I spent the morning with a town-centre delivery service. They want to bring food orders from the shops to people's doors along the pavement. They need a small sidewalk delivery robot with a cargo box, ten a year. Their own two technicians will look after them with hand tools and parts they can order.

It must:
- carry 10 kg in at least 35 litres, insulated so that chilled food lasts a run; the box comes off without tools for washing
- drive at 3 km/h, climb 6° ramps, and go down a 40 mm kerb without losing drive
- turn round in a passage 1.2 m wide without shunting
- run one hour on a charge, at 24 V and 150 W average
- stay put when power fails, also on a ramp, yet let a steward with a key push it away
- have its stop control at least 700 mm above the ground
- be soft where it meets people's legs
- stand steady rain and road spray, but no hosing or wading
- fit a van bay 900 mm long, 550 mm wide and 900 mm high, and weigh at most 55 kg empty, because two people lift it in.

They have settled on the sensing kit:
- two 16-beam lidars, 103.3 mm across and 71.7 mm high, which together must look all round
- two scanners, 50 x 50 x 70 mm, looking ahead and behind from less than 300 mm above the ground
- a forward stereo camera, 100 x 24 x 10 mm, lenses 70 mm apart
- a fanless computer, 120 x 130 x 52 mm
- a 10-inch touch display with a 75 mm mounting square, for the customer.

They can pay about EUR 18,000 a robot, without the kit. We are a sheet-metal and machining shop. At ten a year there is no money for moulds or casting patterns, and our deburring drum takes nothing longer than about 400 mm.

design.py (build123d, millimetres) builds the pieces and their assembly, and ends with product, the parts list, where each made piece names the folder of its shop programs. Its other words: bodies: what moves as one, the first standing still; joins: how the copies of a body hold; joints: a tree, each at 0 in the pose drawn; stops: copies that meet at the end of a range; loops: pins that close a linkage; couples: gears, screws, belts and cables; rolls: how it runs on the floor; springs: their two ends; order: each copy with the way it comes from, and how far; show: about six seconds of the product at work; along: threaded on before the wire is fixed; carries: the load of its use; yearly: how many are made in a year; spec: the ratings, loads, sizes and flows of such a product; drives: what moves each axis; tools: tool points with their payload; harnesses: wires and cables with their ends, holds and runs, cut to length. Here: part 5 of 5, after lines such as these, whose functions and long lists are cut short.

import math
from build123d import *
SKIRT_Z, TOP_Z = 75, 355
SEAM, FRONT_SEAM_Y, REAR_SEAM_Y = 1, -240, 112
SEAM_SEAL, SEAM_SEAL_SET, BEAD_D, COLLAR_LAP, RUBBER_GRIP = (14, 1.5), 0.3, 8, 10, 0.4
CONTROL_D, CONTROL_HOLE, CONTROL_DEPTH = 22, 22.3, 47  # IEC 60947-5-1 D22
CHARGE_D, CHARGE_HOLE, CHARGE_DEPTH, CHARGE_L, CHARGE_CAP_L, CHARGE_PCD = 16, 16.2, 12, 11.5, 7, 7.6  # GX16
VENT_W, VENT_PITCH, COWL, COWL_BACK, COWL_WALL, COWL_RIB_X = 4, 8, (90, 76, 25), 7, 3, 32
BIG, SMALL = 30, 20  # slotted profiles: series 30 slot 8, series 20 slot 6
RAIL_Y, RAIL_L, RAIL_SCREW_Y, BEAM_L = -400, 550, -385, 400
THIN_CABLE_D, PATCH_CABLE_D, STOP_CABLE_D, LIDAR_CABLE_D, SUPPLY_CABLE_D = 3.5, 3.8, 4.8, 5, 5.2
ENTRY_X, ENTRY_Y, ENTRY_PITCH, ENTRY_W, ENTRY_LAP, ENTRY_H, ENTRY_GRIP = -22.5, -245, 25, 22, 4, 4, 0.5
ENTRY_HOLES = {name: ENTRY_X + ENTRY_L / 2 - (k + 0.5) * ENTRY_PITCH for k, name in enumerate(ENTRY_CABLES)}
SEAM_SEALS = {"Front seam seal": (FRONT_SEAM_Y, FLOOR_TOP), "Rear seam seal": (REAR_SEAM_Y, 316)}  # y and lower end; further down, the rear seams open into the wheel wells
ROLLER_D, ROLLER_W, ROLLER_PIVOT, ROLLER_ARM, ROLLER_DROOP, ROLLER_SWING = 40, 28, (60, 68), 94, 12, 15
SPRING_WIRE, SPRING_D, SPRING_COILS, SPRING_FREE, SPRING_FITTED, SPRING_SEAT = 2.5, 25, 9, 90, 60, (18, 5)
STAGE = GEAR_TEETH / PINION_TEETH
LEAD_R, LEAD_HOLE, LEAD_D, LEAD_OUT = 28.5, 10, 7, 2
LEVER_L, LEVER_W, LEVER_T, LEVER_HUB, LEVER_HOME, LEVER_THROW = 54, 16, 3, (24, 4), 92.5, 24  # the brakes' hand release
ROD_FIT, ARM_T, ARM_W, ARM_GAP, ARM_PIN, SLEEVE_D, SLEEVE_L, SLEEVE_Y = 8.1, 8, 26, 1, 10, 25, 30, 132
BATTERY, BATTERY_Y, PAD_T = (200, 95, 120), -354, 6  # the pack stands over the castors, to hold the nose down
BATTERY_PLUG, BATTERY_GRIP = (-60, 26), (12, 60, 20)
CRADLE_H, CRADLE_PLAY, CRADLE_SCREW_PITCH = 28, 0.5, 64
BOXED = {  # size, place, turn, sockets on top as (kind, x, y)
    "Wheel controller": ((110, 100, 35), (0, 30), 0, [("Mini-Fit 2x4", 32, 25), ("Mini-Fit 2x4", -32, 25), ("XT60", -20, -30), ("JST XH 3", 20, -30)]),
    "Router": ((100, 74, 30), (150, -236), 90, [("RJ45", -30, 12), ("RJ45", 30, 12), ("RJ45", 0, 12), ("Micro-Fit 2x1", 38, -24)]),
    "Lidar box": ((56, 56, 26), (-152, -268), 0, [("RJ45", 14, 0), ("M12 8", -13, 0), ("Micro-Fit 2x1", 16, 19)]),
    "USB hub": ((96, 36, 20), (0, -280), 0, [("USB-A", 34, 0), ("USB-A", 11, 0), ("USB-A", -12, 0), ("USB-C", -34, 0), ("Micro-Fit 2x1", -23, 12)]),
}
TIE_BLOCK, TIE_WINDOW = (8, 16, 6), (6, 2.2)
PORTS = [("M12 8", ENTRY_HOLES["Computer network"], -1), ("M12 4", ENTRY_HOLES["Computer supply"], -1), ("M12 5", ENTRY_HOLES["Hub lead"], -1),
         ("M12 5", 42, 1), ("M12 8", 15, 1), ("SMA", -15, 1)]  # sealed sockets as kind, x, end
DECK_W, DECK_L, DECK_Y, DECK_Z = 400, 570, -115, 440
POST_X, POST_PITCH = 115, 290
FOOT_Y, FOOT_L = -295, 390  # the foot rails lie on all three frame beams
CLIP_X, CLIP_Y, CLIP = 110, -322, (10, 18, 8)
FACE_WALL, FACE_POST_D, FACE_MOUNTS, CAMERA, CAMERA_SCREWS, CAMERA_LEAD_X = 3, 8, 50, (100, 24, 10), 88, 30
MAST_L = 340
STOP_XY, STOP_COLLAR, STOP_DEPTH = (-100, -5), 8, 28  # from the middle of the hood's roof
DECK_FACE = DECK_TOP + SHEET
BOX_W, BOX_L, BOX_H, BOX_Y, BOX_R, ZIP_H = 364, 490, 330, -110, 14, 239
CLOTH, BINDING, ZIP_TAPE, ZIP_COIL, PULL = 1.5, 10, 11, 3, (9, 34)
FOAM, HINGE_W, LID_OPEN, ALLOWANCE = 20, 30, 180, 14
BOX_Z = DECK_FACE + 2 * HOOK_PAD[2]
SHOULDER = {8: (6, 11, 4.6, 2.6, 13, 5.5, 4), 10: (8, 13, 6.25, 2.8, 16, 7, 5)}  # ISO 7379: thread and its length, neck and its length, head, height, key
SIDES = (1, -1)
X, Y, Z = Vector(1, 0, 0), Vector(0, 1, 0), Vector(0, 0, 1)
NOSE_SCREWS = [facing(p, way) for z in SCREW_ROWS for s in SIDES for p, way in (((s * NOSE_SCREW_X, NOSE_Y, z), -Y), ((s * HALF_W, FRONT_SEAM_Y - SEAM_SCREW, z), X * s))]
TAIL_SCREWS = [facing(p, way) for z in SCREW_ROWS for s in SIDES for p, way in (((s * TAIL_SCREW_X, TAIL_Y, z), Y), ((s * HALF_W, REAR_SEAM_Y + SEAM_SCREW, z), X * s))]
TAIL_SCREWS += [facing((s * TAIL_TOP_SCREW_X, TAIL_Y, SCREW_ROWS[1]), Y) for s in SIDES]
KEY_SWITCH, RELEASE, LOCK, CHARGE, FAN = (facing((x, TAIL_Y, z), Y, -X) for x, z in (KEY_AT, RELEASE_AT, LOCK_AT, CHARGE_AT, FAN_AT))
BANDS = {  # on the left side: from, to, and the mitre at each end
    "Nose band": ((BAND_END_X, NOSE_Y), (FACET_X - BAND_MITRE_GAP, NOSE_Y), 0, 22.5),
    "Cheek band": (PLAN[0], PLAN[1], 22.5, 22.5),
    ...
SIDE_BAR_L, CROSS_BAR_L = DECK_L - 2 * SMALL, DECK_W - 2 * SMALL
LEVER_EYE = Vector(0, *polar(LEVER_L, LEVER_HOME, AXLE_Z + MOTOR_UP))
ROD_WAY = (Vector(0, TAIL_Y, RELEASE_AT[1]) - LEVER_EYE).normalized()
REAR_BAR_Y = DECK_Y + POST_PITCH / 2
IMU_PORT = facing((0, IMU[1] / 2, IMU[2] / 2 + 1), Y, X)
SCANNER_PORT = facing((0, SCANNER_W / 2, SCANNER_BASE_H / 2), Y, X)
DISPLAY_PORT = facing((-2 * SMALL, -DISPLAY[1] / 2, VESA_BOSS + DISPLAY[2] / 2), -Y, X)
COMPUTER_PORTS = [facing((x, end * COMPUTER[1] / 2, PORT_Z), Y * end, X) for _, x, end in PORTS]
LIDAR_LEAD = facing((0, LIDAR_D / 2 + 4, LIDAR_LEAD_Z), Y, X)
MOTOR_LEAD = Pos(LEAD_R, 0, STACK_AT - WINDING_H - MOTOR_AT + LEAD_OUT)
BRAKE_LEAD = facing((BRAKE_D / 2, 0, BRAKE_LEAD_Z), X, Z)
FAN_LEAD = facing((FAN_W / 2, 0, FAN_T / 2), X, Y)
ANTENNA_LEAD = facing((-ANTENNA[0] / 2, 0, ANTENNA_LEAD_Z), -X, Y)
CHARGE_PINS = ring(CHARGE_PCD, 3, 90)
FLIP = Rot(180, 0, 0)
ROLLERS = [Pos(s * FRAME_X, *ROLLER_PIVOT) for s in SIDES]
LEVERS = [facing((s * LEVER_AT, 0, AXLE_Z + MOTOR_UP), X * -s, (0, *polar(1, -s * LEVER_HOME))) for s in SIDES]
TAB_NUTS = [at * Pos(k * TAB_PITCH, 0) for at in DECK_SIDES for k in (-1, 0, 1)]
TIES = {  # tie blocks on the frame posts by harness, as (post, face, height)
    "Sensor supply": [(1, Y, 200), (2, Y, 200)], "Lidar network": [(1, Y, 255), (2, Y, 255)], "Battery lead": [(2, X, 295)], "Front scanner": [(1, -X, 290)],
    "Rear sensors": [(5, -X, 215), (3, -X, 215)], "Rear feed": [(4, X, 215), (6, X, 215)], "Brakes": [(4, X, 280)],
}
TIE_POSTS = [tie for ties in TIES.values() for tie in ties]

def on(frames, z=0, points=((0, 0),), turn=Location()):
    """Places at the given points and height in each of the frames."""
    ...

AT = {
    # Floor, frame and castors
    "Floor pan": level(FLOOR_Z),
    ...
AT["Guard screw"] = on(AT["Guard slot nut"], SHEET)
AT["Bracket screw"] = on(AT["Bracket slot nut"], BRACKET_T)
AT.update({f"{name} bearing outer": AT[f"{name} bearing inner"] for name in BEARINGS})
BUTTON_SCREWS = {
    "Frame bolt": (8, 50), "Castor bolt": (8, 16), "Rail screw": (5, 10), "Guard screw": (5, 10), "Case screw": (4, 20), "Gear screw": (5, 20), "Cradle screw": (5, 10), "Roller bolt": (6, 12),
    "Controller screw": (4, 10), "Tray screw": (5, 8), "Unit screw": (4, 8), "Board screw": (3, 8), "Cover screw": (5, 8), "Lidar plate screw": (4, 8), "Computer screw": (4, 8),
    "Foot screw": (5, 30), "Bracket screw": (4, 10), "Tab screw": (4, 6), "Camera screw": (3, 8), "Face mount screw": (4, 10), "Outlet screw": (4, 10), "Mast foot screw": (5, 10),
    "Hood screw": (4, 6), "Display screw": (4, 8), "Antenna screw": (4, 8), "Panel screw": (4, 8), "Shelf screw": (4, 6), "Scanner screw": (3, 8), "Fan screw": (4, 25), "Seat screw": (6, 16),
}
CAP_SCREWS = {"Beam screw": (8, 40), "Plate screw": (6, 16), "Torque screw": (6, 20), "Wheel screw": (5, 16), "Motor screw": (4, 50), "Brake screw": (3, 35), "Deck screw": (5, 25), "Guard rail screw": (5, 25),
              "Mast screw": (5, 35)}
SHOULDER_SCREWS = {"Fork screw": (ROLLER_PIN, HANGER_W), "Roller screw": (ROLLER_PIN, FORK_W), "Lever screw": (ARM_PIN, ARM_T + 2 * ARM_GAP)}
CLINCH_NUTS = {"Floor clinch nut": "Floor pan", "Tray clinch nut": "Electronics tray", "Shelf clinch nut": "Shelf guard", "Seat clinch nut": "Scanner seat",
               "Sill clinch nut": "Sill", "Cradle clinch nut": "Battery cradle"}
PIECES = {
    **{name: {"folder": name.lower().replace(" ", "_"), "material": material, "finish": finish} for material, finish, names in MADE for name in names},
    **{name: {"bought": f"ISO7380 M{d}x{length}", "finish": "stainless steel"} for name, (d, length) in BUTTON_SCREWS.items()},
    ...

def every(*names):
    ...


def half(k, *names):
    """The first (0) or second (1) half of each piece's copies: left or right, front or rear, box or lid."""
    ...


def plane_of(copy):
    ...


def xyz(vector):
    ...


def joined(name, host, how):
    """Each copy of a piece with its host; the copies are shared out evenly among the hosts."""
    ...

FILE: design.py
JOINS = [join for args in [
    *[(nut, sheet, "press") for nut, sheet in CLINCH_NUTS.items()],
    ("Board standoff", "Electronics tray", "press"), ("Lidar standoff", "Top cover", "press"), ("Lidar pin", "Lidar plate", "press"),
    ("Cover standoff", "Top cover", "press"), ("Seat stud", "Roller fork", "press"),  # these five, like the nuts, are clinched
    ("Cowl insert", "Fan cowl", "press"), ("Hub cap", "Wheel hub", "press"),
    ("Nose corner", "Top cover", "glue"), ("Tail corner", "Top cover", "glue"), ("Cover seal", "Top cover", "glue"), ("Well collar", "Gear cover", "glue"),
    ("Arch seal", "Splash guard", "clamp"), ("Inlet filter", "Fan cowl", "snap"),
    ("Case dowel", "Gear case", "press"), ("Hub seal", "Gear cover", "press"), ("Cable seal", "Motor housing", "press"),
    ("Hub bearing outer", "Wheel hub", "press"), ("Layshaft bearing inner", "Layshaft", "press"), ("First gear", "Layshaft", "press"),
    ("Pinion bearing inner", "Motor shaft", "press"), ("Tail bearing inner", "Motor shaft", "press"), ("Rotor hub", "Motor shaft", "press"),
    ("Motor stator", "Motor housing", "glue"), ("Motor rotor", "Rotor hub", "glue"),
    ("Wheel disc", "Wheel rim", "weld"),  # TIG, stitched at each spoke; the rim's butt is welded with it
    ("Well wall", "Splash guard", "weld"),  # hot air, with PP rod
    ("Tyre", "Wheel rim", "press"),  # it is levered over the flange and stretched into the bed
    ("Eye window", "Face shell", "glue"), ("Shelf cushion", "Shelf guard", "glue"), ("Notice plate", "Side panel", "glue"),
    ("Battery pad", "Battery cradle", "glue"), ("Strap pad", "Battery strap", "glue"), ("Hood trim", "Sun hood", "glue"), ("Lean notice", "Sun hood", "glue"),
    ("Rod pin", "Release rod", "press"), ("Charge cap", "Charge socket", "press"), ("Hook pad", "Deck plate", "glue"), ("Handle patch", "Box handle", "sew"),
    ("Nose band", "Nose panel", "glue"), ("Cheek band", "Nose panel", "glue"), ("Shoulder band", "Nose panel", "glue"),
    ("Side band", "Side panel", "glue"), ("Quarter band", "Rear panel", "glue"), ("Tail band", "Rear panel", "glue"),
    ("Panel foam", "Box panel", "glue"), ("Side foam", "Box wall", "glue"), ("End foam", "Box wall", "glue"),
    ("Lid side foam", "Lid wall", "glue"), ("Lid end foam", "Lid wall", "glue"),
] for join in joined(*args)]
JOINS += [[binding, wall, "sew"] for binding, wall in zip(every("Edge binding"), every("Box wall", "Lid wall", "Lid wall"))]
JOINS += [[copy, wall, "sew"] for wall in every("Box wall") for copy in ["Box panel-1", *every("Seam tape", "Zip lower tape")]]
JOINS += [[copy, f"Box wall-{k}", "sew"] for copy, k in zip(every("Handle patch", "Lid hinge"), (1, 2, 2, 1, 2))]
JOINS += [[copy, "Lid wall-1", "sew"] for copy in ["Box panel-2", *every("Lid patch", "Lid seam tape", "Lid tab", "Zip upper tape", "Lid hinge")]]
JOINS += [[pad, "Box panel-1", "sew"] for pad in every("Loop pad")]
JOINS += [[seal, panel, "glue"] for seal, panel in zip(every(*SEAM_SEALS), every("Nose panel", "Nose panel", "Rear panel", "Rear panel"))]
JOINS += [[buffer, panel, "glue"] for buffer, panel in zip(every("Leg buffer"), every("Nose panel", "Nose panel", "Rear panel", "Rear panel"))]
JOINS += [["Rod pin-2", "Release arm-1", "press"], ["Rod pin-3", "Rod sleeve-1", "press"]]
JOINS += [[copy, host, "glue"] for copy, host in zip(every("Window blind", "Tie mount"), every("Nose panel", "Rear panel", "Rear panel", "Sun hood"))]
JOINS += [[sheet, "Box panel-2", "glue"] for sheet in every("Document sleeve", "Route card")]  # taped on
CLIP_BARS = dict(zip(every("Cable clip", "Lidar cable clip", "Stop cable clip"), [
    "Deck end bar-1", "Deck side bar-1", *["Deck cross bar-2"] * 3, *["Mast-1"] * 3, "Deck side bar-1", *["Foot rail-2"] * 2, "Mast-1", "Deck end bar-2", *["Foot rail-2"] * 2]))
JOINS += [[clip, bar, "snap"] for clip, bar in CLIP_BARS.items()]
JOINS += [[block, f"Frame post-{k}", "snap"] for block, (k, _, _) in zip(every("Tie block"), TIE_POSTS)]
JOINS += [[cap, bar, "press"] for cap, bar in zip(every("End cap"), [f"Deck end bar-{k}" for k in (2, 1, 1, 2)] + ["Mast-1"] + [f"Foot rail-{k}" for k in (1, 1, 2, 2)])]
JOINS += [[pad, every("Deck end bar", "Deck side bar")[k // 2], "glue"] for k, pad in enumerate(every("Corner pad"))]

HANDS = ("left", "right")
BODIES, JOINTS, COUPLES, STOPS, SPRINGS = {"chassis": ["Floor pan-1"]}, [], [], [], []
for k, hand in enumerate(HANDS):
    fork, spring = f"{hand} fork", plane_of(f"Roller spring-{k + 1}")
    BODIES[fork] = half(k, "Roller fork", "Roller screw", "Roller nut", "Seat stud", "Seat nut") + half(k, "Spring seat")[1:]
    JOINTS.append({"name": fork, "type": "hinge", "on": "chassis", "moves": fork, "at": xyz(ROLLERS[k].position), "axis": xyz(X), "range": [0, ROLLER_SWING]})
    STOPS += [{"joint": fork, "at": at, "between": [BODIES[fork][0], half(k, "Fork screw")[1]]} for at in (0, ROLLER_SWING)]
    SPRINGS.append({"copy": f"Roller spring-{k + 1}", "from": [fork, xyz(spring.origin)], "to": ["chassis", xyz(spring.offset(SPRING_FITTED).origin)]})
    for name, parent, axis, pieces in (
        ("wheel", "chassis", X, ["Tyre", "Wheel rim", "Wheel disc", "Wheel screw", "Wheel hub", "Hub cap", "Hub bearing outer", "Final gear", "Gear screw"]),
        ("layshaft", "chassis", X, ["Layshaft", "First gear", "Gear key", "Layshaft bearing inner"]),
        ("rotor", "chassis", X, ["Motor shaft", "Rotor hub", "Motor rotor", "Rotor key", "Brake key", "Brake disc", "Pinion bearing inner", "Tail bearing inner"]),
        ("swivel", "chassis", Z, ["Castor fork"]),
        ("castor wheel", f"{hand} swivel", X, ["Castor wheel"]),
        ("roller", f"{hand} fork", X, ["Roller wheel"]),
    ):
        body = f"{hand} {name}"
        BODIES[body] = half(k, *pieces)
        JOINTS.append({"name": body, "type": "hinge", "on": parent, "moves": body, "at": xyz(plane_of(BODIES[body][0]).origin), "axis": xyz(axis)})
    COUPLES += [{"follows": f"{hand} layshaft", "drive": f"{hand} wheel", "ratio": -STAGE, "between": half(k, "Layshaft", "Final gear")},
                {"follows": f"{hand} rotor", "drive": f"{hand} layshaft", "ratio": -STAGE, "between": half(k, "Motor shaft", "First gear")}]
BODIES["lid"] = half(1, "Box panel", "Panel foam", "Edge binding") + every("Lid wall", "Lid seam tape", "Lid tab", "Lid side foam", "Lid end foam", "Lid patch", "Zip upper tape", "Document sleeve", "Route card")
JOINTS.append({"name": "lid", "type": "hinge", "on": "chassis", "moves": "lid", "at": [-(BOX_W + CLOTH) / 2, BOX_Y, BOX_Z + ZIP_H], "axis": xyz(-Y),
               "range": [0, LID_OPEN], "flexes": "Lid hinge-1", "holds_by": "hand"})
STOPS += [{"joint": "lid", "at": 0, "between": ["Lid side foam-1", "Side foam-1"]}, {"joint": "lid", "at": LID_OPEN, "between": ["Edge binding-4", "Box wall-2"]}]
for name, kind, fixed, moving, travel in (("stop button", "slide", "Stop button body-1", "Stop button head-1", 5), ("key", "hinge", "Key switch body-1", "Key switch lock-1", 90),
                                          ("release lock", "hinge", "Lock barrel-1", "Lock plug-1", 90)):
    BODIES[name] = [moving]
    JOINTS.append({"name": name, "type": kind, "on": "chassis", "moves": name, "at": xyz(plane_of(moving).origin), "axis": xyz(-plane_of(moving).z_dir), "range": [0, travel], "holds_by": [fixed, moving]})
BODIES["release lock"] += every("Lock cam")
# With the lock opened by its key, pulling the knob out by 22 mm throws both levers, and the robot can be pushed without power.
BODIES.update({"left lever": ["Brake lever-1", *every("Lever screw", "Lever nut")], "right lever": ["Brake lever-2"], "release rod": every("Release rod", "Rod pin", "Release knob", "Release arm", "Rod sleeve")})
JOINTS += [{"name": "brake release", "type": "hinge", "on": "chassis", "moves": "right lever", "at": xyz(LEVERS[1].position), "axis": xyz(-X),
            "range": [0, LEVER_THROW], "after": {"release lock": 90}, "holds_by": ["Brake body-2", "Brake lever-2"]},
           {"name": "left lever", "type": "hinge", "on": "chassis", "moves": "left lever", "at": xyz(LEVERS[0].position), "axis": xyz(-X)},
           {"name": "release rod", "type": "hinge", "on": "right lever", "moves": "release rod", "at": xyz((LEVERS[1] * Pos(LEVER_L, 0, LEVER_HUB[1])).position), "axis": xyz(X)}]
LOOPS = [{"between": ["release rod", "left lever"], "type": "slot", "at": xyz(plane_of("Lever screw-1").offset(ARM_GAP + ARM_T / 2).origin), "axis": xyz(X), "along": xyz(Z)},
         {"between": ["release rod", "chassis"], "type": "slot", "at": xyz(RELEASE.position), "axis": xyz(X), "along": xyz(ROD_WAY)}]


# ---------------------------------------------------------------- Order of assembly

SCREW_LENGTHS = {name: length for name, (_, length) in {**BUTTON_SCREWS, **CAP_SCREWS}.items()} | {name: length + SHOULDER[d][1] for name, (d, length) in SHOULDER_SCREWS.items()}


def first(copies):
    return [{"put": copies}]


def put(copies, way, travel=60):
    return [{"put": copies, "from": xyz(way), "travel": travel}]


def singly(copies, way, travel=60):
    return [step for copy in copies for step in put([copy], way, travel)]


def axial(copies, sign=1, travel=55):
    """Copies that come in along their own z: one step for each direction."""
    ways = {}
    for copy in copies:
        ways.setdefault(tuple(xyz(plane_of(copy).z_dir * sign)), []).append(copy)
    return [step for way, batch in ways.items() for step in put(batch, way, travel)]


def screwed(copies):
    """Screws of one size, each from just over its length away."""
    return axial(copies, travel=SCREW_LENGTHS.get(copies[0].rpartition("-")[0], 10) + 2)


def group(name, steps, way, travel=60):
    return [{"group": name, "steps": steps}, *put([f"@{name}"], way, travel)]


def drive_steps(k):
    hand, out = HANDS[k], X * SIDES[k]

    def the(*names):
        return half(k, *names)

    def bearing(name, j=0):
        return [the(f"{name} bearing inner")[j], the(f"{name} bearing outer")[j]]

    rotor = (first(the("Motor shaft")) + put(bearing("Pinion"), -out, 70) + axial(the("Rotor key"), travel=8) + singly(the("Rotor hub", "Motor rotor"), -out)
             + put(bearing("Tail"), -out) + axial(the("Brake key"), travel=8))
    stator = first(the("Motor housing")) + put(the("Motor stator", "Motor winding", "Hall board"), out) + put(the("Cable seal"), -out)
    layshaft = first(the("Layshaft")) + axial(the("Gear key"), travel=8) + put(the("First gear"), -out) + put(bearing("Layshaft"), -out) + put(bearing("Layshaft", 1), out)
    hub = first(the("Wheel hub")) + put(bearing("Hub"), -out) + put(the("Bearing spacer"), out) + put(bearing("Hub", 1), out) + put(the("Final gear"), -out) + screwed(the("Gear screw"))
    drive = (first(the("Gear case")) + put(the("Case dowel"), out) + put(the("Axle"), out, 80) + put(the("Axle plate"), -out) + screwed(the("Torque screw"))
             + singly(the("Axle washer", "Axle nut", "Breather"), -out)
             + group(f"{hand} rotor set", rotor, -out) + group(f"{hand} stator set", stator, -out) + screwed(the("Motor screw"))
             + put(the("Brake flange"), -out) + put(the("Brake body", "Brake disc", "Brake lever"), -out) + screwed(the("Brake screw"))
             + group(f"{hand} layshaft set", layshaft, out) + group(f"{hand} hub set", hub, out, 80) + singly(the("Hub washer", "Hub nut", "Hub cap", "Case gasket"), out)
             + group(f"{hand} cover set", first(the("Gear cover")) + put(the("Hub seal"), -out), out) + screwed(the("Case screw")) + put(the("Grease nipple"), out))
    if hand == "left":
        drive += put(every("Release arm"), -out) + screwed(every("Lever screw")) + axial(every("Lever nut"), travel=12)
    return group(f"{hand} drive", drive, Z, 340) + screwed(the("Plate screw")) + put(the("Well collar"), out)


def roller_steps(k):
    upper, lower = half(k, "Spring seat")
    fork = (first(half(k, "Roller fork")) + put(half(k, "Seat stud"), -Z) + singly([lower, *half(k, "Seat nut")], Z)
            + put(half(k, "Roller wheel"), Y) + screwed(half(k, "Roller screw")) + axial(half(k, "Roller nut")))
    return (singly([*half(k, "Roller hanger"), upper], -Z) + screwed(half(k, "Roller bolt")) + screwed(half(k, "Seat screw")) + put(half(k, "Roller spring"), -Z)
            + group(f"{HANDS[k]} roller set", fork, -Z) + screwed(half(k, "Fork screw")) + axial(half(k, "Fork nut")))


def wheel_steps(k):
    out = X * SIDES[k]
    wheel = first(half(k, "Wheel rim")) + put(half(k, "Wheel disc"), out) + put(half(k, "Tyre"), out)
    return group(f"{HANDS[k]} wheel set", wheel, out) + screwed(half(k, "Wheel screw"))


def shelf_steps(k):
    end, out = ("front", "rear")[k], Y * -SIDES[k]
    seat = first(half(k, "Scanner seat")) + axial(half(k, "Seat clinch nut"), travel=5) + put(half(k, "Low scanner"), Z) + screwed(half(k, "Scanner screw"))
    guard = first(half(k, "Shelf guard")) + axial(half(k, "Shelf clinch nut"), travel=5) + singly(half(k, "Shelf cushion"), out)
    return group(f"{end} scanner", seat, out) + group(f"{end} shelf", guard, out, 70) + screwed(half(k, "Shelf screw")) + put(half(k, "Window blind"), -out)


def cowl_steps(k, way):
    return group(("inlet cowl", "outlet cowl")[k], first(half(k, "Fan cowl")) + axial(half(k, "Cowl insert")), way)


TRAY_STEPS = (first(every("Electronics tray")) + axial(every("Tray clinch nut")) + axial(every("Board standoff"), -1) + put(every("Power board"), Z) + screwed(every("Board screw"))
              + put(every("Router", "Lidar box", "USB hub"), Z) + screwed(every("Unit screw")))
ARCH_STEPS = (first(every("Frame beam")[1:]) + put(every("Guard slot nut"), X, BEAM_L)
              + [step for k, hand in enumerate(HANDS) for step in group(f"{hand} well", first(half(k, "Splash guard")) + axial(half(k, "Well wall"), -1)
                                                                        + put(half(k, "Arch seal"), X * SIDES[k]), -Z)]
              + put(every("Inertial sensor"), -Z) + screwed(every("Guard screw")))
COVER_STEPS = (first(every("Top cover")) + axial(every("Cover standoff"), -1, 6) + axial(every("Lidar standoff"), -1)
               + put(every("Nose corner", "Tail corner"), -Z) + [{"put": every("Cover seal"), "in_place": "wound"}]
               + put(every("Computer"), Z) + screwed(every("Computer screw")))
MAST_STEPS = (first(every("Mast")) + put(every("Mast slot nut"), Z, MAST_L) + put(every("Sun hood"), Y) + screwed(every("Hood screw"))
              + put(every("Antenna"), Z) + screwed(every("Antenna screw")) + put(every("Display"), Y, 110) + screwed(every("Display screw"))
              + put(every("Stop button body", "Stop button head"), Z) + put(every("Stop button nut"), -Z) + axial(["Tie mount-2"], travel=10) + put(every("Hood trim"), Y) + axial(every("Lean notice"))
              + axial([clip for clip, bar in CLIP_BARS.items() if bar == "Mast-1"], travel=10))
DECK_STEPS = (first(every("Deck cross bar")) + put(every("Brace slot nut"), X, DECK_W) + singly(every("Deck side bar"), Z) + put(every("Deck slot nut")[:len(TAB_NUTS)], Y, SIDE_BAR_L)
              + singly(every("Deck end bar"), Z) + put(every("Deck slot nut", "Mast foot nut")[len(TAB_NUTS):], X, DECK_W)
              + put(every("Deck post"), -Z) + put(every("Bracket slot nut")[1::2], -Z) + put(every("Foot rail"), -Z) + put(every("Bracket slot nut")[::2], Y, FOOT_L)
              + screwed(every("Deck screw")) + put(every("Corner bracket"), X, 30) + screwed(every("Bracket screw"))
              + axial([clip for clip, bar in CLIP_BARS.items() if bar != "Mast-1"], travel=10)
              + put(every("Deck plate"), Z) + screwed(every("Tab screw")) + put(every("Mast brace"), Z) + screwed(every("Brace screw"))
              + put(every("Guard rail"), Z) + screwed(every("Guard rail screw")) + put(every("Hook pad"), Z))
FACE_STEPS = (group("face back", first(every("Face back")) + put(every("Stereo camera"), -Y) + screwed(every("Camera screw")), -Y) + screwed(every("Face mount screw"))
              + group("face front", first(every("Face shell")) + put(every("Eye window"), -Y), -Y) + screwed(every("Face screw")))
REAR_STEPS = (first(every("Rear panel")) + shelf_steps(1) + put(every("Rod grommet"), Y) + put(every("Key switch body", "Key switch lock"), Y)
              + put(every("Key switch nut"), -Y) + put([*every("Key switch contacts", "Charge socket"), "Tie mount-1"], -Y) + singly(every("Charge socket nut", "Charge cap"), Y)
              + put(every("Lock barrel", "Lock plug"), Y) + singly(every("Lock barrel nut", "Lock cam"), -Y) + cowl_steps(0, Y)
              + put(every("Fan frame", "Fan rotor"), -Y) + put(every("Fan guard"), -Y) + screwed(every("Fan screw")))
LID_STEPS = (first(["Box panel-2"]) + put(every("Lid wall"), -Z) + singly(half(1, "Edge binding"), Z) + axial(every("Lid patch", "Lid seam tape", "Lid tab")) + put(every("Zip upper tape"), -Z)
             + singly(["Panel foam-2", *every("Lid side foam", "Lid end foam")], -Z, 100) + put(every("Document sleeve", "Route card"), Z))
BOX_STEPS = (first(["Box panel-1"]) + put(every("Loop pad"), -Z) + singly(every("Box wall"), Z) + singly(half(0, "Edge binding"), -Z) + axial(every("Seam tape", "Handle patch")) + axial(every("Box handle"))
             + put(every("Zip lower tape", "Zip pull"), Z) + axial(every("Lid hinge")) + singly(["Panel foam-1", *every("Side foam", "End foam")], Z, 260) + group("box lid", LID_STEPS, Z))
LIFT_OUT = [xyz(Z * CRADLE_H), xyz(Y * -160)]
BATTERY_STEPS = [{"put": every("Battery"), "path": LIFT_OUT}, {"group": "strap", "steps": first(every("Battery strap")) + put(every("Strap pad"), -Z, 140)},
                 {"put": ["@strap"], "path": LIFT_OUT}, *screwed(every("Strap screw"))]
END_SCREWS = len(NOSE_SCREWS + TAIL_SCREWS)
ORDER = (
    first(every("Floor pan")) + axial(every("Floor clinch nut"), travel=5) + cowl_steps(1, -Z) + screwed(every("Outlet screw"))
    + put(every("Frame rail"), Z) + put(every("Floor slot nut", "Rail slot nut"), -Y, 300) + put(every("Roller slot nut"), Y, 110)
    + screwed(every("Rail screw")) + put(every("Frame post"), Z) + put(every("Plate slot nut"), Z, 200)
    + [step for k in (0, 1) for step in put(half(k, "Castor plate", "Castor fork", "Castor wheel"), -Z)]
    + screwed(every("Frame bolt")) + axial(every("Castor bolt"), travel=45) + axial(every("Castor nut")) + roller_steps(0) + roller_steps(1)
    + group("cradle", first(every("Battery cradle")) + axial(every("Cradle clinch nut")) + put(every("Battery pad"), Z), Z) + screwed(every("Cradle screw"))
    + put(every("Wheel controller"), Z, 240) + screwed(every("Controller screw"))
    + drive_steps(0) + drive_steps(1)
    + [{"put": every("Release rod"), "turn": {"at": xyz(LEVER_EYE), "axis": xyz(X), "angle": 90}, "from": xyz(-X), "travel": 80}]
    + put(every("Rod sleeve"), ROD_WAY, 85) + axial(every("Rod pin"), travel=25)
    + axial(every("Rubber mount")) + group("tray", TRAY_STEPS, Z, 200) + screwed(every("Tray screw")) + axial(every("Tie block"), travel=10)
    + put(["Frame beam-1"], Z) + group("wheel arches", ARCH_STEPS, Z, 240) + put(every("Beam slot nut"), X, BEAM_L) + screwed(every("Beam screw"))
    + wheel_steps(0) + wheel_steps(1)
    + group("top", COVER_STEPS, Z) + screwed(every("Cover screw"))
    + [step for k in (0, 1) for step in group(f"lidar {k + 1}", first(half(k, "Lidar plate")) + put(half(k, "Lidar pin"), -Z)
                                              + put(half(k, "Lidar", "Lidar window"), Z) + screwed(half(k, "Lidar screw")), Z)]
    + screwed(every("Lidar plate screw"))
    + group("deck", DECK_STEPS, Z, 120) + [step for pair in zip(every("Foot screw"), every("Foot washer")) for step in put(list(pair), Z, 120)]
    + FACE_STEPS + put(every("Mast plate"), Y) + screwed(every("Mast foot screw"))
    + group("mast", MAST_STEPS, Y) + screwed(every("Mast screw")) + axial(every("Mast nut")) + put(every("Cable entry"), Z, 15)
    + axial(every("End cap"), travel=10) + axial(every("Corner pad"), travel=10) + BATTERY_STEPS
    + group("nose", first(every("Nose panel")) + shelf_steps(0), -Y, 220) + group("tail", REAR_STEPS, Y, 100) + screwed(every("Release knob"))
    + [step for k, hand in enumerate(HANDS) for step in group(f"{hand} sill", first(half(k, "Sill")) + axial(half(k, "Sill clinch nut"), travel=5), -Z, 30)]
    + screwed(every("Panel screw")[:END_SCREWS])
    + [{"put": [seal], "path": [xyz(plane_of(seal).y_dir * (SEAM_SEAL[0] + SEAM) / 2), xyz(plane_of(seal).x_dir * 20)]} for seal in every(*SEAM_SEALS)]
    + axial(every("Side panel")) + screwed(every("Panel screw")[END_SCREWS:])
    + [step for copy in every(*BANDS) for step in put([copy], plane_of(copy).x_dir, 20)] + axial(every("Notice plate", "Leg buffer")) + put(every("Inlet filter"), -Z, COWL[1])
    + group("cargo box", BOX_STEPS, Z, 340)
)



def port(copy, kind, at, **more):
    """A harness end on a copy, at a place in its own coordinates whose z points out."""
    plane = Plane(plane_of(copy).location * at)
    return {"on": copy, "by": kind, "at": xyz(plane.origin), "out": xyz(plane.z_dir), "row": xyz(plane.x_dir), **more}


def unit_port(copy, k, **more):
    size, _, _, sockets = BOXED[copy.rpartition("-")[0]]
    return port(copy, sockets[k][0], Pos(*sockets[k][1:], size[2]), **more)


def computer_port(k):
    return port("Computer-1", PORTS[k][0], COMPUTER_PORTS[k])


def jack(ref):
    return {"board": "Power board-1", "ref": ref}


def tie(block, bundle):
    return {"tie": block, "at": xyz(plane_of(block).offset(TIE_BLOCK[2] + bundle / 2).origin), "along": xyz(plane_of(block).y_dir)}


def ties(harness, bundle):
    """The holds t1, t2 and so on of a bundle of this diameter."""
    return {f"t{k + 1}": tie(f"Tie block-{TIE_POSTS.index(place) + 1}", bundle) for k, place in enumerate(TIES[harness])}


def entry(harness):
    return {"entry": {"by": "Cable entry-1", "at": [ENTRY_HOLES[harness], ENTRY_Y, TOP_Z], "along": xyz(Z), "after": "Cable entry-1"}}


def clip(k, name="Cable clip"):
    plane = plane_of(f"{name}-{k}").offset(CLIP[2] / 2)
    return {"by": f"{name}-{k}", "at": xyz(plane.origin), "along": xyz(plane.x_dir)}


def cable(kind, d, start, end, **more):
    return {"kind": kind, "d": d, "from": start, "to": end, **more}


def usb(start, end, amps):
    return cable("USB cable", THIN_CABLE_D, start, end, amps=amps)


def patch(start, end):
    return cable("Cat6 slim patch cable", PATCH_CABLE_D, start, end)

def lidar_cable():
    nets = ("+12V", "GND", "ETH_TX+", "ETH_TX-", "ETH_RX+", "ETH_RX-", "PPS", "NMEA")
    colours = ("red", "black", "orange", "brown", "blue", "green", "yellow", "white")
    return cable("8x0.14 data cable", LIDAR_CABLE_D, "lidar", "box", cores=[[net, str(k + 1), str(k + 1), colours[k], 0.7 if k < 2 else 0.02] for k, net in enumerate(nets)])


def motor_harness(k):
    s, cores = SIDES[k], [("U", "yellow 1 mm2", 6), ("V", "green 1 mm2", 6), ("W", "blue 1 mm2", 6),
                          ("5V", "red", 0.03), ("0V", "black", 0.03), ("HALL_A", "white", 0.01), ("HALL_B", "grey", 0.01), ("HALL_C", "brown", 0.01)]
    return {"name": f"{HANDS[k].title()} motor", "after": "@right drive",
            "ends": {"motor": port(f"Hall board-{k + 1}", "lead", MOTOR_LEAD), "controller": unit_port("Wheel controller-1", k, keyed="labels", fitted_in_place=True)},
            "runs": [["motor", 155, [s * 34, 44, 250], [s * 31, 54, 200], "controller"]],
            "cables": [cable("3x1 + 5x0.14 motor cable", LEAD_D, "motor", "controller",
                             cores=[[f"M{k + 1}_{net}", str(j + 1), str(j + 1), colour, amps] for j, (net, colour, amps) in enumerate(cores)])]}


# Rails, with their currents at full load from an empty pack (21 V)
#   VBAT      battery, 25.2 V, 20 A fuse in the pack, 16.5 A           battery lead (AWG12) to J1
#   VDRIVE    VBAT through F1 (15 A) and relays K1 and K2, 12 A        J2 (AWG14) to the wheel controller
#   +24V      VBAT through F2 (7.5 A) and the key switch, 4.8 A        feeds U1 and F4; through F6 (4 A) and J6 to the computer
#   STOP_FEED +24V through F4 (2 A) and the interlock's Q6, 1.1 A      J8; dead while a release lever is thrown or the charger is plugged in
#   STOP_A    STOP_FEED through one stop contact, 1 A                  K1's coil and the brakes' converter U2
#   BRAKE_12V converter U2 (3 A), 1.2 A                                J4 to both brakes
#   STOP_B    STOP_FEED through the other stop contact, 0.1 A          K2's coil; precharge, switched by Q4 and guarded by F5
#   +12V      converter U1 (3 A), 2.5 A                                J7 to the router, lidar boxes and USB hub; J3 to the fan
#   5 V       the computer's USB ports (0.9 A and 1.5 A)               camera, display
#   5 V       the hub's ports, 0.9 A each                              low scanners, inertial sensor
#   CHARGE    GX16 socket through D6 and F3 (5 A), 29.4 V 2 A          J3; D6 keeps the open pins dead; the charger's plug links pin 3, INHIBIT, to 0 V
# Loads and sensors
#   wheel motors and their Hall sensors   wheel controller, set to 2 x 9 A, commanded over J5  Left motor, Right motor
#   brakes, released by current           Q2 and Q8 on J4, each with a shunt                   Brakes
#   release levers' switches              in series on J4, to the interlock                    Brakes
#   stop button                           J8                                                   Stop button
#   key switch, charge socket, fan        J3                                                   Rear feed, Rear panel
#   lidars                                their boxes, then the router                         Front lidar, Rear lidar, Lidar network
#   low scanners, inertial sensor         USB hub                                              Front scanner, Rear sensors
#   stereo camera, display, antenna       computer                                             Camera, Display, Antenna
TERMINALS = Pos(0, 0, -CONTROL_DEPTH) * FLIP
TAIL_PLUG = {"by": "Mini-Fit 2x4", "at": [-20, 120, 160], "row": xyz(Y), "keyed": "pin 8 is blanked"}  # the rear panel is wired on the bench, and parts here
TAIL_WIRES = [("KEY", "key.1", "AWG18 red", 4.8), ("CHARGER", "charge.1", "AWG20 brown", 2), ("GND", "charge.2", "AWG20 black", 2), ("INHIBIT", "charge.3", "AWG24 white", 0.01),
              ("+24V", "key.2", "AWG18 red", 4.8), ("GND", "fan.2", "AWG24 black", 0.15), ("+12V", "fan.1", "AWG24 yellow", 0.15)]
BRAKE_NETS = [("BRAKE_12V", "BRAKE_L", "LEVER_FEED", "LEVER_MID"), ("BRAKE_12V", "BRAKE_R", "LEVER_MID", "LEVERS")]  # coil, then switch
BRAKE_WIRES = [("AWG22 orange", 0.6), ("AWG22 blue", 0.6), ("AWG24 grey", 0.01), ("AWG24 white", 0.01)]
HARNESSES = [
    motor_harness(0),
    motor_harness(1),
    {"name": "Drive supply", "after": "Frame beam-1",
     "ends": {"board": {**jack("J2"), "keyed": "J2 has sockets, J1 has pins"}, "controller": unit_port("Wheel controller-1", 2)},
     "runs": [["board", 130, [-26, -45, 212], [-21, -6, 188], "controller"]],
     "wires": [["VDRIVE", "board.2", "controller.2", "AWG14 red silicone", 12], ["GND", "board.1", "controller.1", "AWG14 black silicone", 12]]},
    {"name": "Drive commands", "after": "Frame beam-1",
     "ends": {"board": jack("J5"), "controller": unit_port("Wheel controller-1", 3)},
     "runs": [["board", 145, [19, -42, 208], [20, -5, 182], "controller"]],
     "cables": [cable("3x0.14 screened cable", 3.6, "board", "controller", cores=[["DRIVE_TX", "1", "1", "white", 0.01], ["DRIVE_RX", "2", "2", "green", 0.01], ["GND", "3", "3", "brown", 0.01]])]},
    {"name": "Brakes", "after": "Frame beam-1",
     "ends": {"board": jack("J4"), **{hand: port(f"Brake body-{k + 1}", "lead", BRAKE_LEAD) for k, hand in enumerate(HANDS)}}, "holds": ties("Brakes", THIN_CABLE_D),
     "runs": [{"via": ["board", 130, [8, -62, 218], [40, -32, 232], "left"], "cover": "twisted"},
              {"via": ["board", 165, [-14, -82, 225], [-48, -112, 266], "t1", 95, [-57, -42, 310], "right"], "cover": "twisted"}],
     "wires": [[net, f"board.{4 * k + j + 1}", f"{hand}.{j + 1}", *BRAKE_WIRES[j]] for k, hand in enumerate(HANDS) for j, net in enumerate(BRAKE_NETS[k])]},
    {"name": "Sensor supply", "after": "Frame beam-1",
     "ends": {"board": jack("J7"), "front": unit_port("Lidar box-1", 2, keyed="alike in use"), "rear": unit_port("Lidar box-2", 2, keyed="alike in use"),
              "router": unit_port("Router-1", 3), "hub": unit_port("USB hub-1", 4)},
     "holds": ties("Sensor supply", 3.7),
     "runs": [["board", 110, [42, -232, 203], "t1", 145, [138, -251, 202], [172, -225, 212], "router"], ["board", 155, [10, -222, 200], [-45, -252, 200], "t2", 70, [-120, -252, 208], "front"],
              ["t2", 115, [-112, -240, 200], [-120, -195, 206], "rear"], ["board", 125, [15, -230, 208], [-16, -258, 205], "hub"]],
     "wires": [[net, f"board.{2 * k + j + 1}", f"{end}.{j + 1}", f"AWG22 {colour}", 0.7]
               for k, end in enumerate(("front", "rear", "router", "hub")) for j, (net, colour) in enumerate((("+12V", "yellow"), ("GND", "black")))]},
    {"name": "Lidar network", "after": "Frame beam-1",
     "ends": {"front": unit_port("Lidar box-1", 0), "rear": unit_port("Lidar box-2", 0), "lan1": unit_port("Router-1", 0), "lan2": unit_port("Router-1", 2)},
     "holds": ties("Lidar network", 7.6),
     "runs": [["front", 95, [-132, -266, 240], "t2", 171, "t1", 90, [132, -264, 242], "lan1"], ["rear", 120, [-134, -226, 243], "t2"], ["t1", 95, [132, -245, 242], "lan2"]],
     "cables": [patch("front", "lan1"), patch("rear", "lan2")]},
    {"name": "Rear feed", "after": "Frame beam-1",
     "ends": {"board": jack("J3"), "plug": {**TAIL_PLUG, "out": xyz(-X), "mates": "Rear panel.plug"}}, "holds": ties("Rear feed", 6.4),
     "runs": [{"via": ["board", 140, [-12, -158, 213], [-52, -125, 215], "t1", 161, "t2", 105, [-64, 114, 195], [-55, 120, 166], "plug"], "cover": "braid"}],
     "wires": [[net, f"board.{k + 1}", f"plug.{k + 1}", wire, amps] for k, (net, _, wire, amps) in enumerate(TAIL_WIRES)]},
    {"name": "Rear sensors", "after": "Beam screw-1",
     "ends": {"scanner": port("Low scanner-2", "micro USB", SCANNER_PORT), "imu": port("Inertial sensor-1", "micro USB", IMU_PORT), "hub1": unit_port("USB hub-1", 1), "hub2": unit_port("USB hub-1", 2)},
     "holds": ties("Rear sensors", THIN_CABLE_D),
     "runs": [["scanner", 260, [20, 148, 200], [90, 155, 175], [120, 135, 195], [75, 118, 215], "t1", 161, "t2", 240, [50, -170, 228], [16, -255, 232], "hub1"],
              ["imu", 220, [-2, -150, 295], [-8, -215, 245], [-12, -258, 234], "hub2"]],
     "cables": [usb("hub1", "scanner", 0.5), usb("hub2", "imu", 0.1)]},
    {"name": "Computer supply", "after": "Cover screw-1",
     "ends": {"board": jack("J6"), "computer": computer_port(1)}, "holds": entry("Computer supply"),
     "runs": [["board", 190, [12, -220, 265], "entry", 47, "computer"]],
     "cables": [cable("4x0.34 cable", SUPPLY_CABLE_D, "board", "computer", cores=[[net, str(k + 1), str(k + 1), colour, amps] for k, (net, colour, amps) in enumerate((
         ("HOST_24V", "brown", 2.4), ("HOST_TX", "white", 0.01), ("GND", "blue", 2.4), ("HOST_RX", "black", 0.01)))])]},  # IEC 61076-2-101, A-coded
    {"name": "Computer network", "after": "Cover screw-1",
     "ends": {"router": unit_port("Router-1", 1), "computer": {**computer_port(0), "keyed": "X-coded"}}, "holds": entry("Computer network"),
     "runs": [["router", 205, [115, -215, 265], [52, -238, 305], "entry", 47, "computer"]], "cables": [patch("router", "computer")]},
    {"name": "Hub lead", "after": "Cover screw-1",
     "ends": {"hub": unit_port("USB hub-1", 3), "computer": computer_port(2)}, "holds": entry("Hub lead"),
     "runs": [["hub", 175, [-30, -275, 260], "entry", 47, "computer"]], "cables": [usb("computer", "hub", 0.1)]},
    {"name": "Front lidar", "after": "Lidar plate screw-1",
     "ends": {"lidar": port("Lidar-1", "lead", LIDAR_LEAD), "box": unit_port("Lidar box-1", 1, keyed="alike in use")}, "holds": entry("Front lidar"),
     "runs": [["lidar", 57, [-29, -260, 378], "entry", 220, [-60, -250, 318], [-140, -256, 290], "box"]], "cables": [lidar_cable()]},
    {"name": "Rear lidar", "after": "Foot screw-1",
     "ends": {"lidar": port("Lidar-2", "lead", LIDAR_LEAD), "box": unit_port("Lidar box-2", 1, keyed="alike in use")},
     "holds": {"c1": clip(1, "Lidar cable clip"), "c2": clip(2, "Lidar cable clip"), **entry("Rear lidar")},
     "runs": [["lidar", 113, [-88, 22, 368], "c1", 141, "c2", 125, [-86, -198, 376], [-66, -232, 384], "entry", 205, [-80, -222, 305], [-155, -208, 270], "box"]], "cables": [lidar_cable()]},
    {"name": "Stop button", "after": "Mast nut-1",
     "ends": {"stop": port("Stop button body-1", "lead", Pos(0, 0, -STOP_DEPTH) * FLIP), "board": jack("J8")},
     "holds": {"hood": tie("Tie mount-2", STOP_CABLE_D), **{f"c{k}": clip(k, "Stop cable clip") for k in (1, 2, 3, 4)}, **entry("Stop button"),
               "post": {"tie": "Deck post-3", "at": [-POST_X - (SMALL + STOP_CABLE_D) / 2, REAR_BAR_Y, (TOP_Z + SMALL + DECK_Z) / 2], "along": xyz(-Z)}},
     "runs": [["stop", 95, "hood", 215, [-115, 222, 578], [-25, 203, 560], "c1", 145, [-14, 200, 470], [-55, 184, 451], "c2", 210, [-130, 170, 436], [-138, 120, 432], [-130, 55, 432], "post",
               79, [-129, 15, 372], "c3", 141, "c4", 135, [-122, -190, 385], [-92, -222, 388], "entry", 220, [-70, -235, 295], [-15, -205, 235], "board"]],
     "cables": [cable("4x0.25 cable", STOP_CABLE_D, "stop", "board", cores=[[net, str(k + 1), str(k + 1), colour, 0.7] for k, (net, colour) in enumerate((
         ("STOP_FEED", "brown"), ("STOP_A", "white"), ("STOP_FEED", "blue"), ("STOP_B", "black")))])]},
    {"name": "Camera", "after": "Mast nut-1",
     "ends": {"camera": port("Stereo camera-1", "lead", Pos(CAMERA_LEAD_X, 0) * FLIP), "computer": computer_port(3)}, "holds": {"c1": clip(1), "c2": clip(2), "c3": clip(9), "c4": clip(3)},
     "runs": [["camera", 95, [48, -399, 467], [78, -405, 458], "c1", 156, [150, -402, 438], [185, -382, 428], [203, -352, 433], "c2",
               209, [203, -270, 440], "c3", 185, [194, -45, 415], [175, 10, 426], "c4", 130, [70, 15, 440], [46, 14, 405], "computer"]], "cables": [usb("computer", "camera", 0.4)]},
    {"name": "Display", "after": "Mast nut-1",
     "ends": {"display": port("Display-1", "USB-C", DISPLAY_PORT), "computer": computer_port(4)}, "holds": {"c1": clip(6), "c2": clip(4)},
     "runs": [["display", 89, "c1", 254, [35, 183, 436], [85, 135, 431], [98, 60, 435], "c2", 115, [32, 32, 428], [16, 18, 396], "computer"]], "cables": [usb("computer", "display", 1.2)]},
    {"name": "Antenna", "after": "Mast nut-1",
     "ends": {"antenna": port("Antenna-1", "lead", ANTENNA_LEAD), "computer": computer_port(5)}, "holds": {"c1": clip(7), "c2": clip(8), "c3": clip(5)},
     "runs": [["antenna", 170, [-70, 218, 746], [-52, 186, 738], [-20, 185, 700], "c1", 171, "c2", 254, [-35, 183, 436], [-85, 135, 431], [-98, 60, 435], "c3", 128, [-32, 26, 422], [-15, 0, 388], "computer"]],
     "cables": [cable("coax", THIN_CABLE_D, "antenna", "computer")]},
    {"name": "Battery lead", "after": "Strap screw-1",
     "ends": {"battery": port("Battery-1", "XT60", Pos(*BATTERY_PLUG, BATTERY[2])), "board": jack("J1")}, "holds": ties("Battery lead", 9.2),
     "runs": [["battery", 62, "t1", 160, [-48, -238, 272], [-32, -208, 225], "board"]],
     "wires": [["VBAT", "battery.2", "board.2", "AWG12 red silicone", 16.5], ["GND", "battery.1", "board.1", "AWG12 black silicone", 16.5]]},
    {"name": "Front scanner", "after": "Strap screw-1",
     "ends": {"scanner": port("Low scanner-1", "micro USB", SCANNER_PORT), "hub": unit_port("USB hub-1", 0)}, "holds": ties("Front scanner", THIN_CABLE_D),
     "runs": [["scanner", 300, [28, -411, 205], [80, -411, 225], [90, -400, 285], [68, -345, 300], "t1", 130, [52, -250, 268], [38, -270, 225], "hub"]], "cables": [usb("hub", "scanner", 0.5)]},
    {"name": "Rear panel", "after": "Fan screw-1",
     "ends": {"plug": {**TAIL_PLUG, "out": xyz(X), "mates": "Rear feed.plug", "after": "@tail"}, "key": port("Key switch contacts-1", "ferrule", TERMINALS, pitch=14),
              "charge": port("Charge socket-1", "solder", Pos(0, 0, -CHARGE_DEPTH) * FLIP,
                             pins={str(k + 1): xyz(at.position) for k, at in enumerate(on(AT["Charge socket"], -CHARGE_DEPTH, CHARGE_PINS))}),
              "fan": port("Fan frame-1", "lead", FAN_LEAD)},
     "holds": {"t1": tie("Tie mount-1", 6.4)},
     "runs": [{"via": ["plug", 210, [30, 118, 175], [25, 110, 225], [-8, 155, 245], "t1"], "cover": "braid"}, ["t1", 200, [-14, 148, 298], [-28, 122, 274], [-65, 110, 272], [-116, 106, 284], "key"],
              ["t1", 90, [-6, 148, 311], [9, 140, 305], "charge"], ["t1", 120, [8, 168, 324], [34, 170, 308], "fan"]],
     "wires": [[net, f"plug.{k + 1}", to, wire, amps] for k, (net, to, wire, amps) in enumerate(TAIL_WIRES)]},
]

PAYLOAD = 10  # kg

product = {
    "name": "Small delivery robot with a fabric cargo box",
    "yearly": 10,
    "pieces": PIECES,
    "bodies": BODIES,
    "joins": JOINS,
    "joints": JOINTS,
    "couples": COUPLES,
    "loops": LOOPS,
    "stops": STOPS,
    "springs": SPRINGS,
    # 0.75 N m x 25 x 0.93 at 6 A; the controller's 9 A limit sets the peak; 1,500 rpm at the motor is 3.4 km/h.
    # The controller's ramp is 0.5 m/s2: laden, the castors lift at 2.6 on the level and at 1.5 on that slope.
    # A harder start, a kerb or a brake stop in reverse sets it on its anti-tip rollers at 12 degrees, and it drops back on its castors.
    # Their springs take 110 to 165 N together, so down a step of 50 mm the tyres still drive and brake.
    "drives": [{"joint": f"{hand} wheel", "by": half(k, "Motor stator", "Motor rotor"), "rated": 17, "peak": 26, "speed": 360, "brake": True} for k, hand in enumerate(HANDS)],
    "rolls": {"along": xyz(-Y), "wheels": [[f"{hand} {joint}", *half(k, piece)] for k, hand in enumerate(HANDS) for joint, piece in (("wheel", "Tyre"), ("castor wheel", "Castor wheel"))]},
    "tools": [{"on": "Deck plate-1", "at": [0, BOX_Y, DECK_FACE], "payload_kg": PAYLOAD}],
    "carries": [{"on": ["Deck plate-1"], "newtons": 10 * PAYLOAD}],
    "harnesses": HARNESSES,
    "order": ORDER,
    "show": [
        {"move": {"roll": 600}, "seconds": 2},
        {"move": {"lid": 105}, "seconds": 1.2},
        {"move": {"lid": 0}, "seconds": 1},
        {"move": {"roll": 480, "left swivel": 180, "right swivel": 180}, "seconds": 0.8},
        {"move": {"roll": 200}, "seconds": 1.2},
    ],
    "spec": {"grams": 48000, "volts": 24, "watts": 150, "run_hours": 1},
}
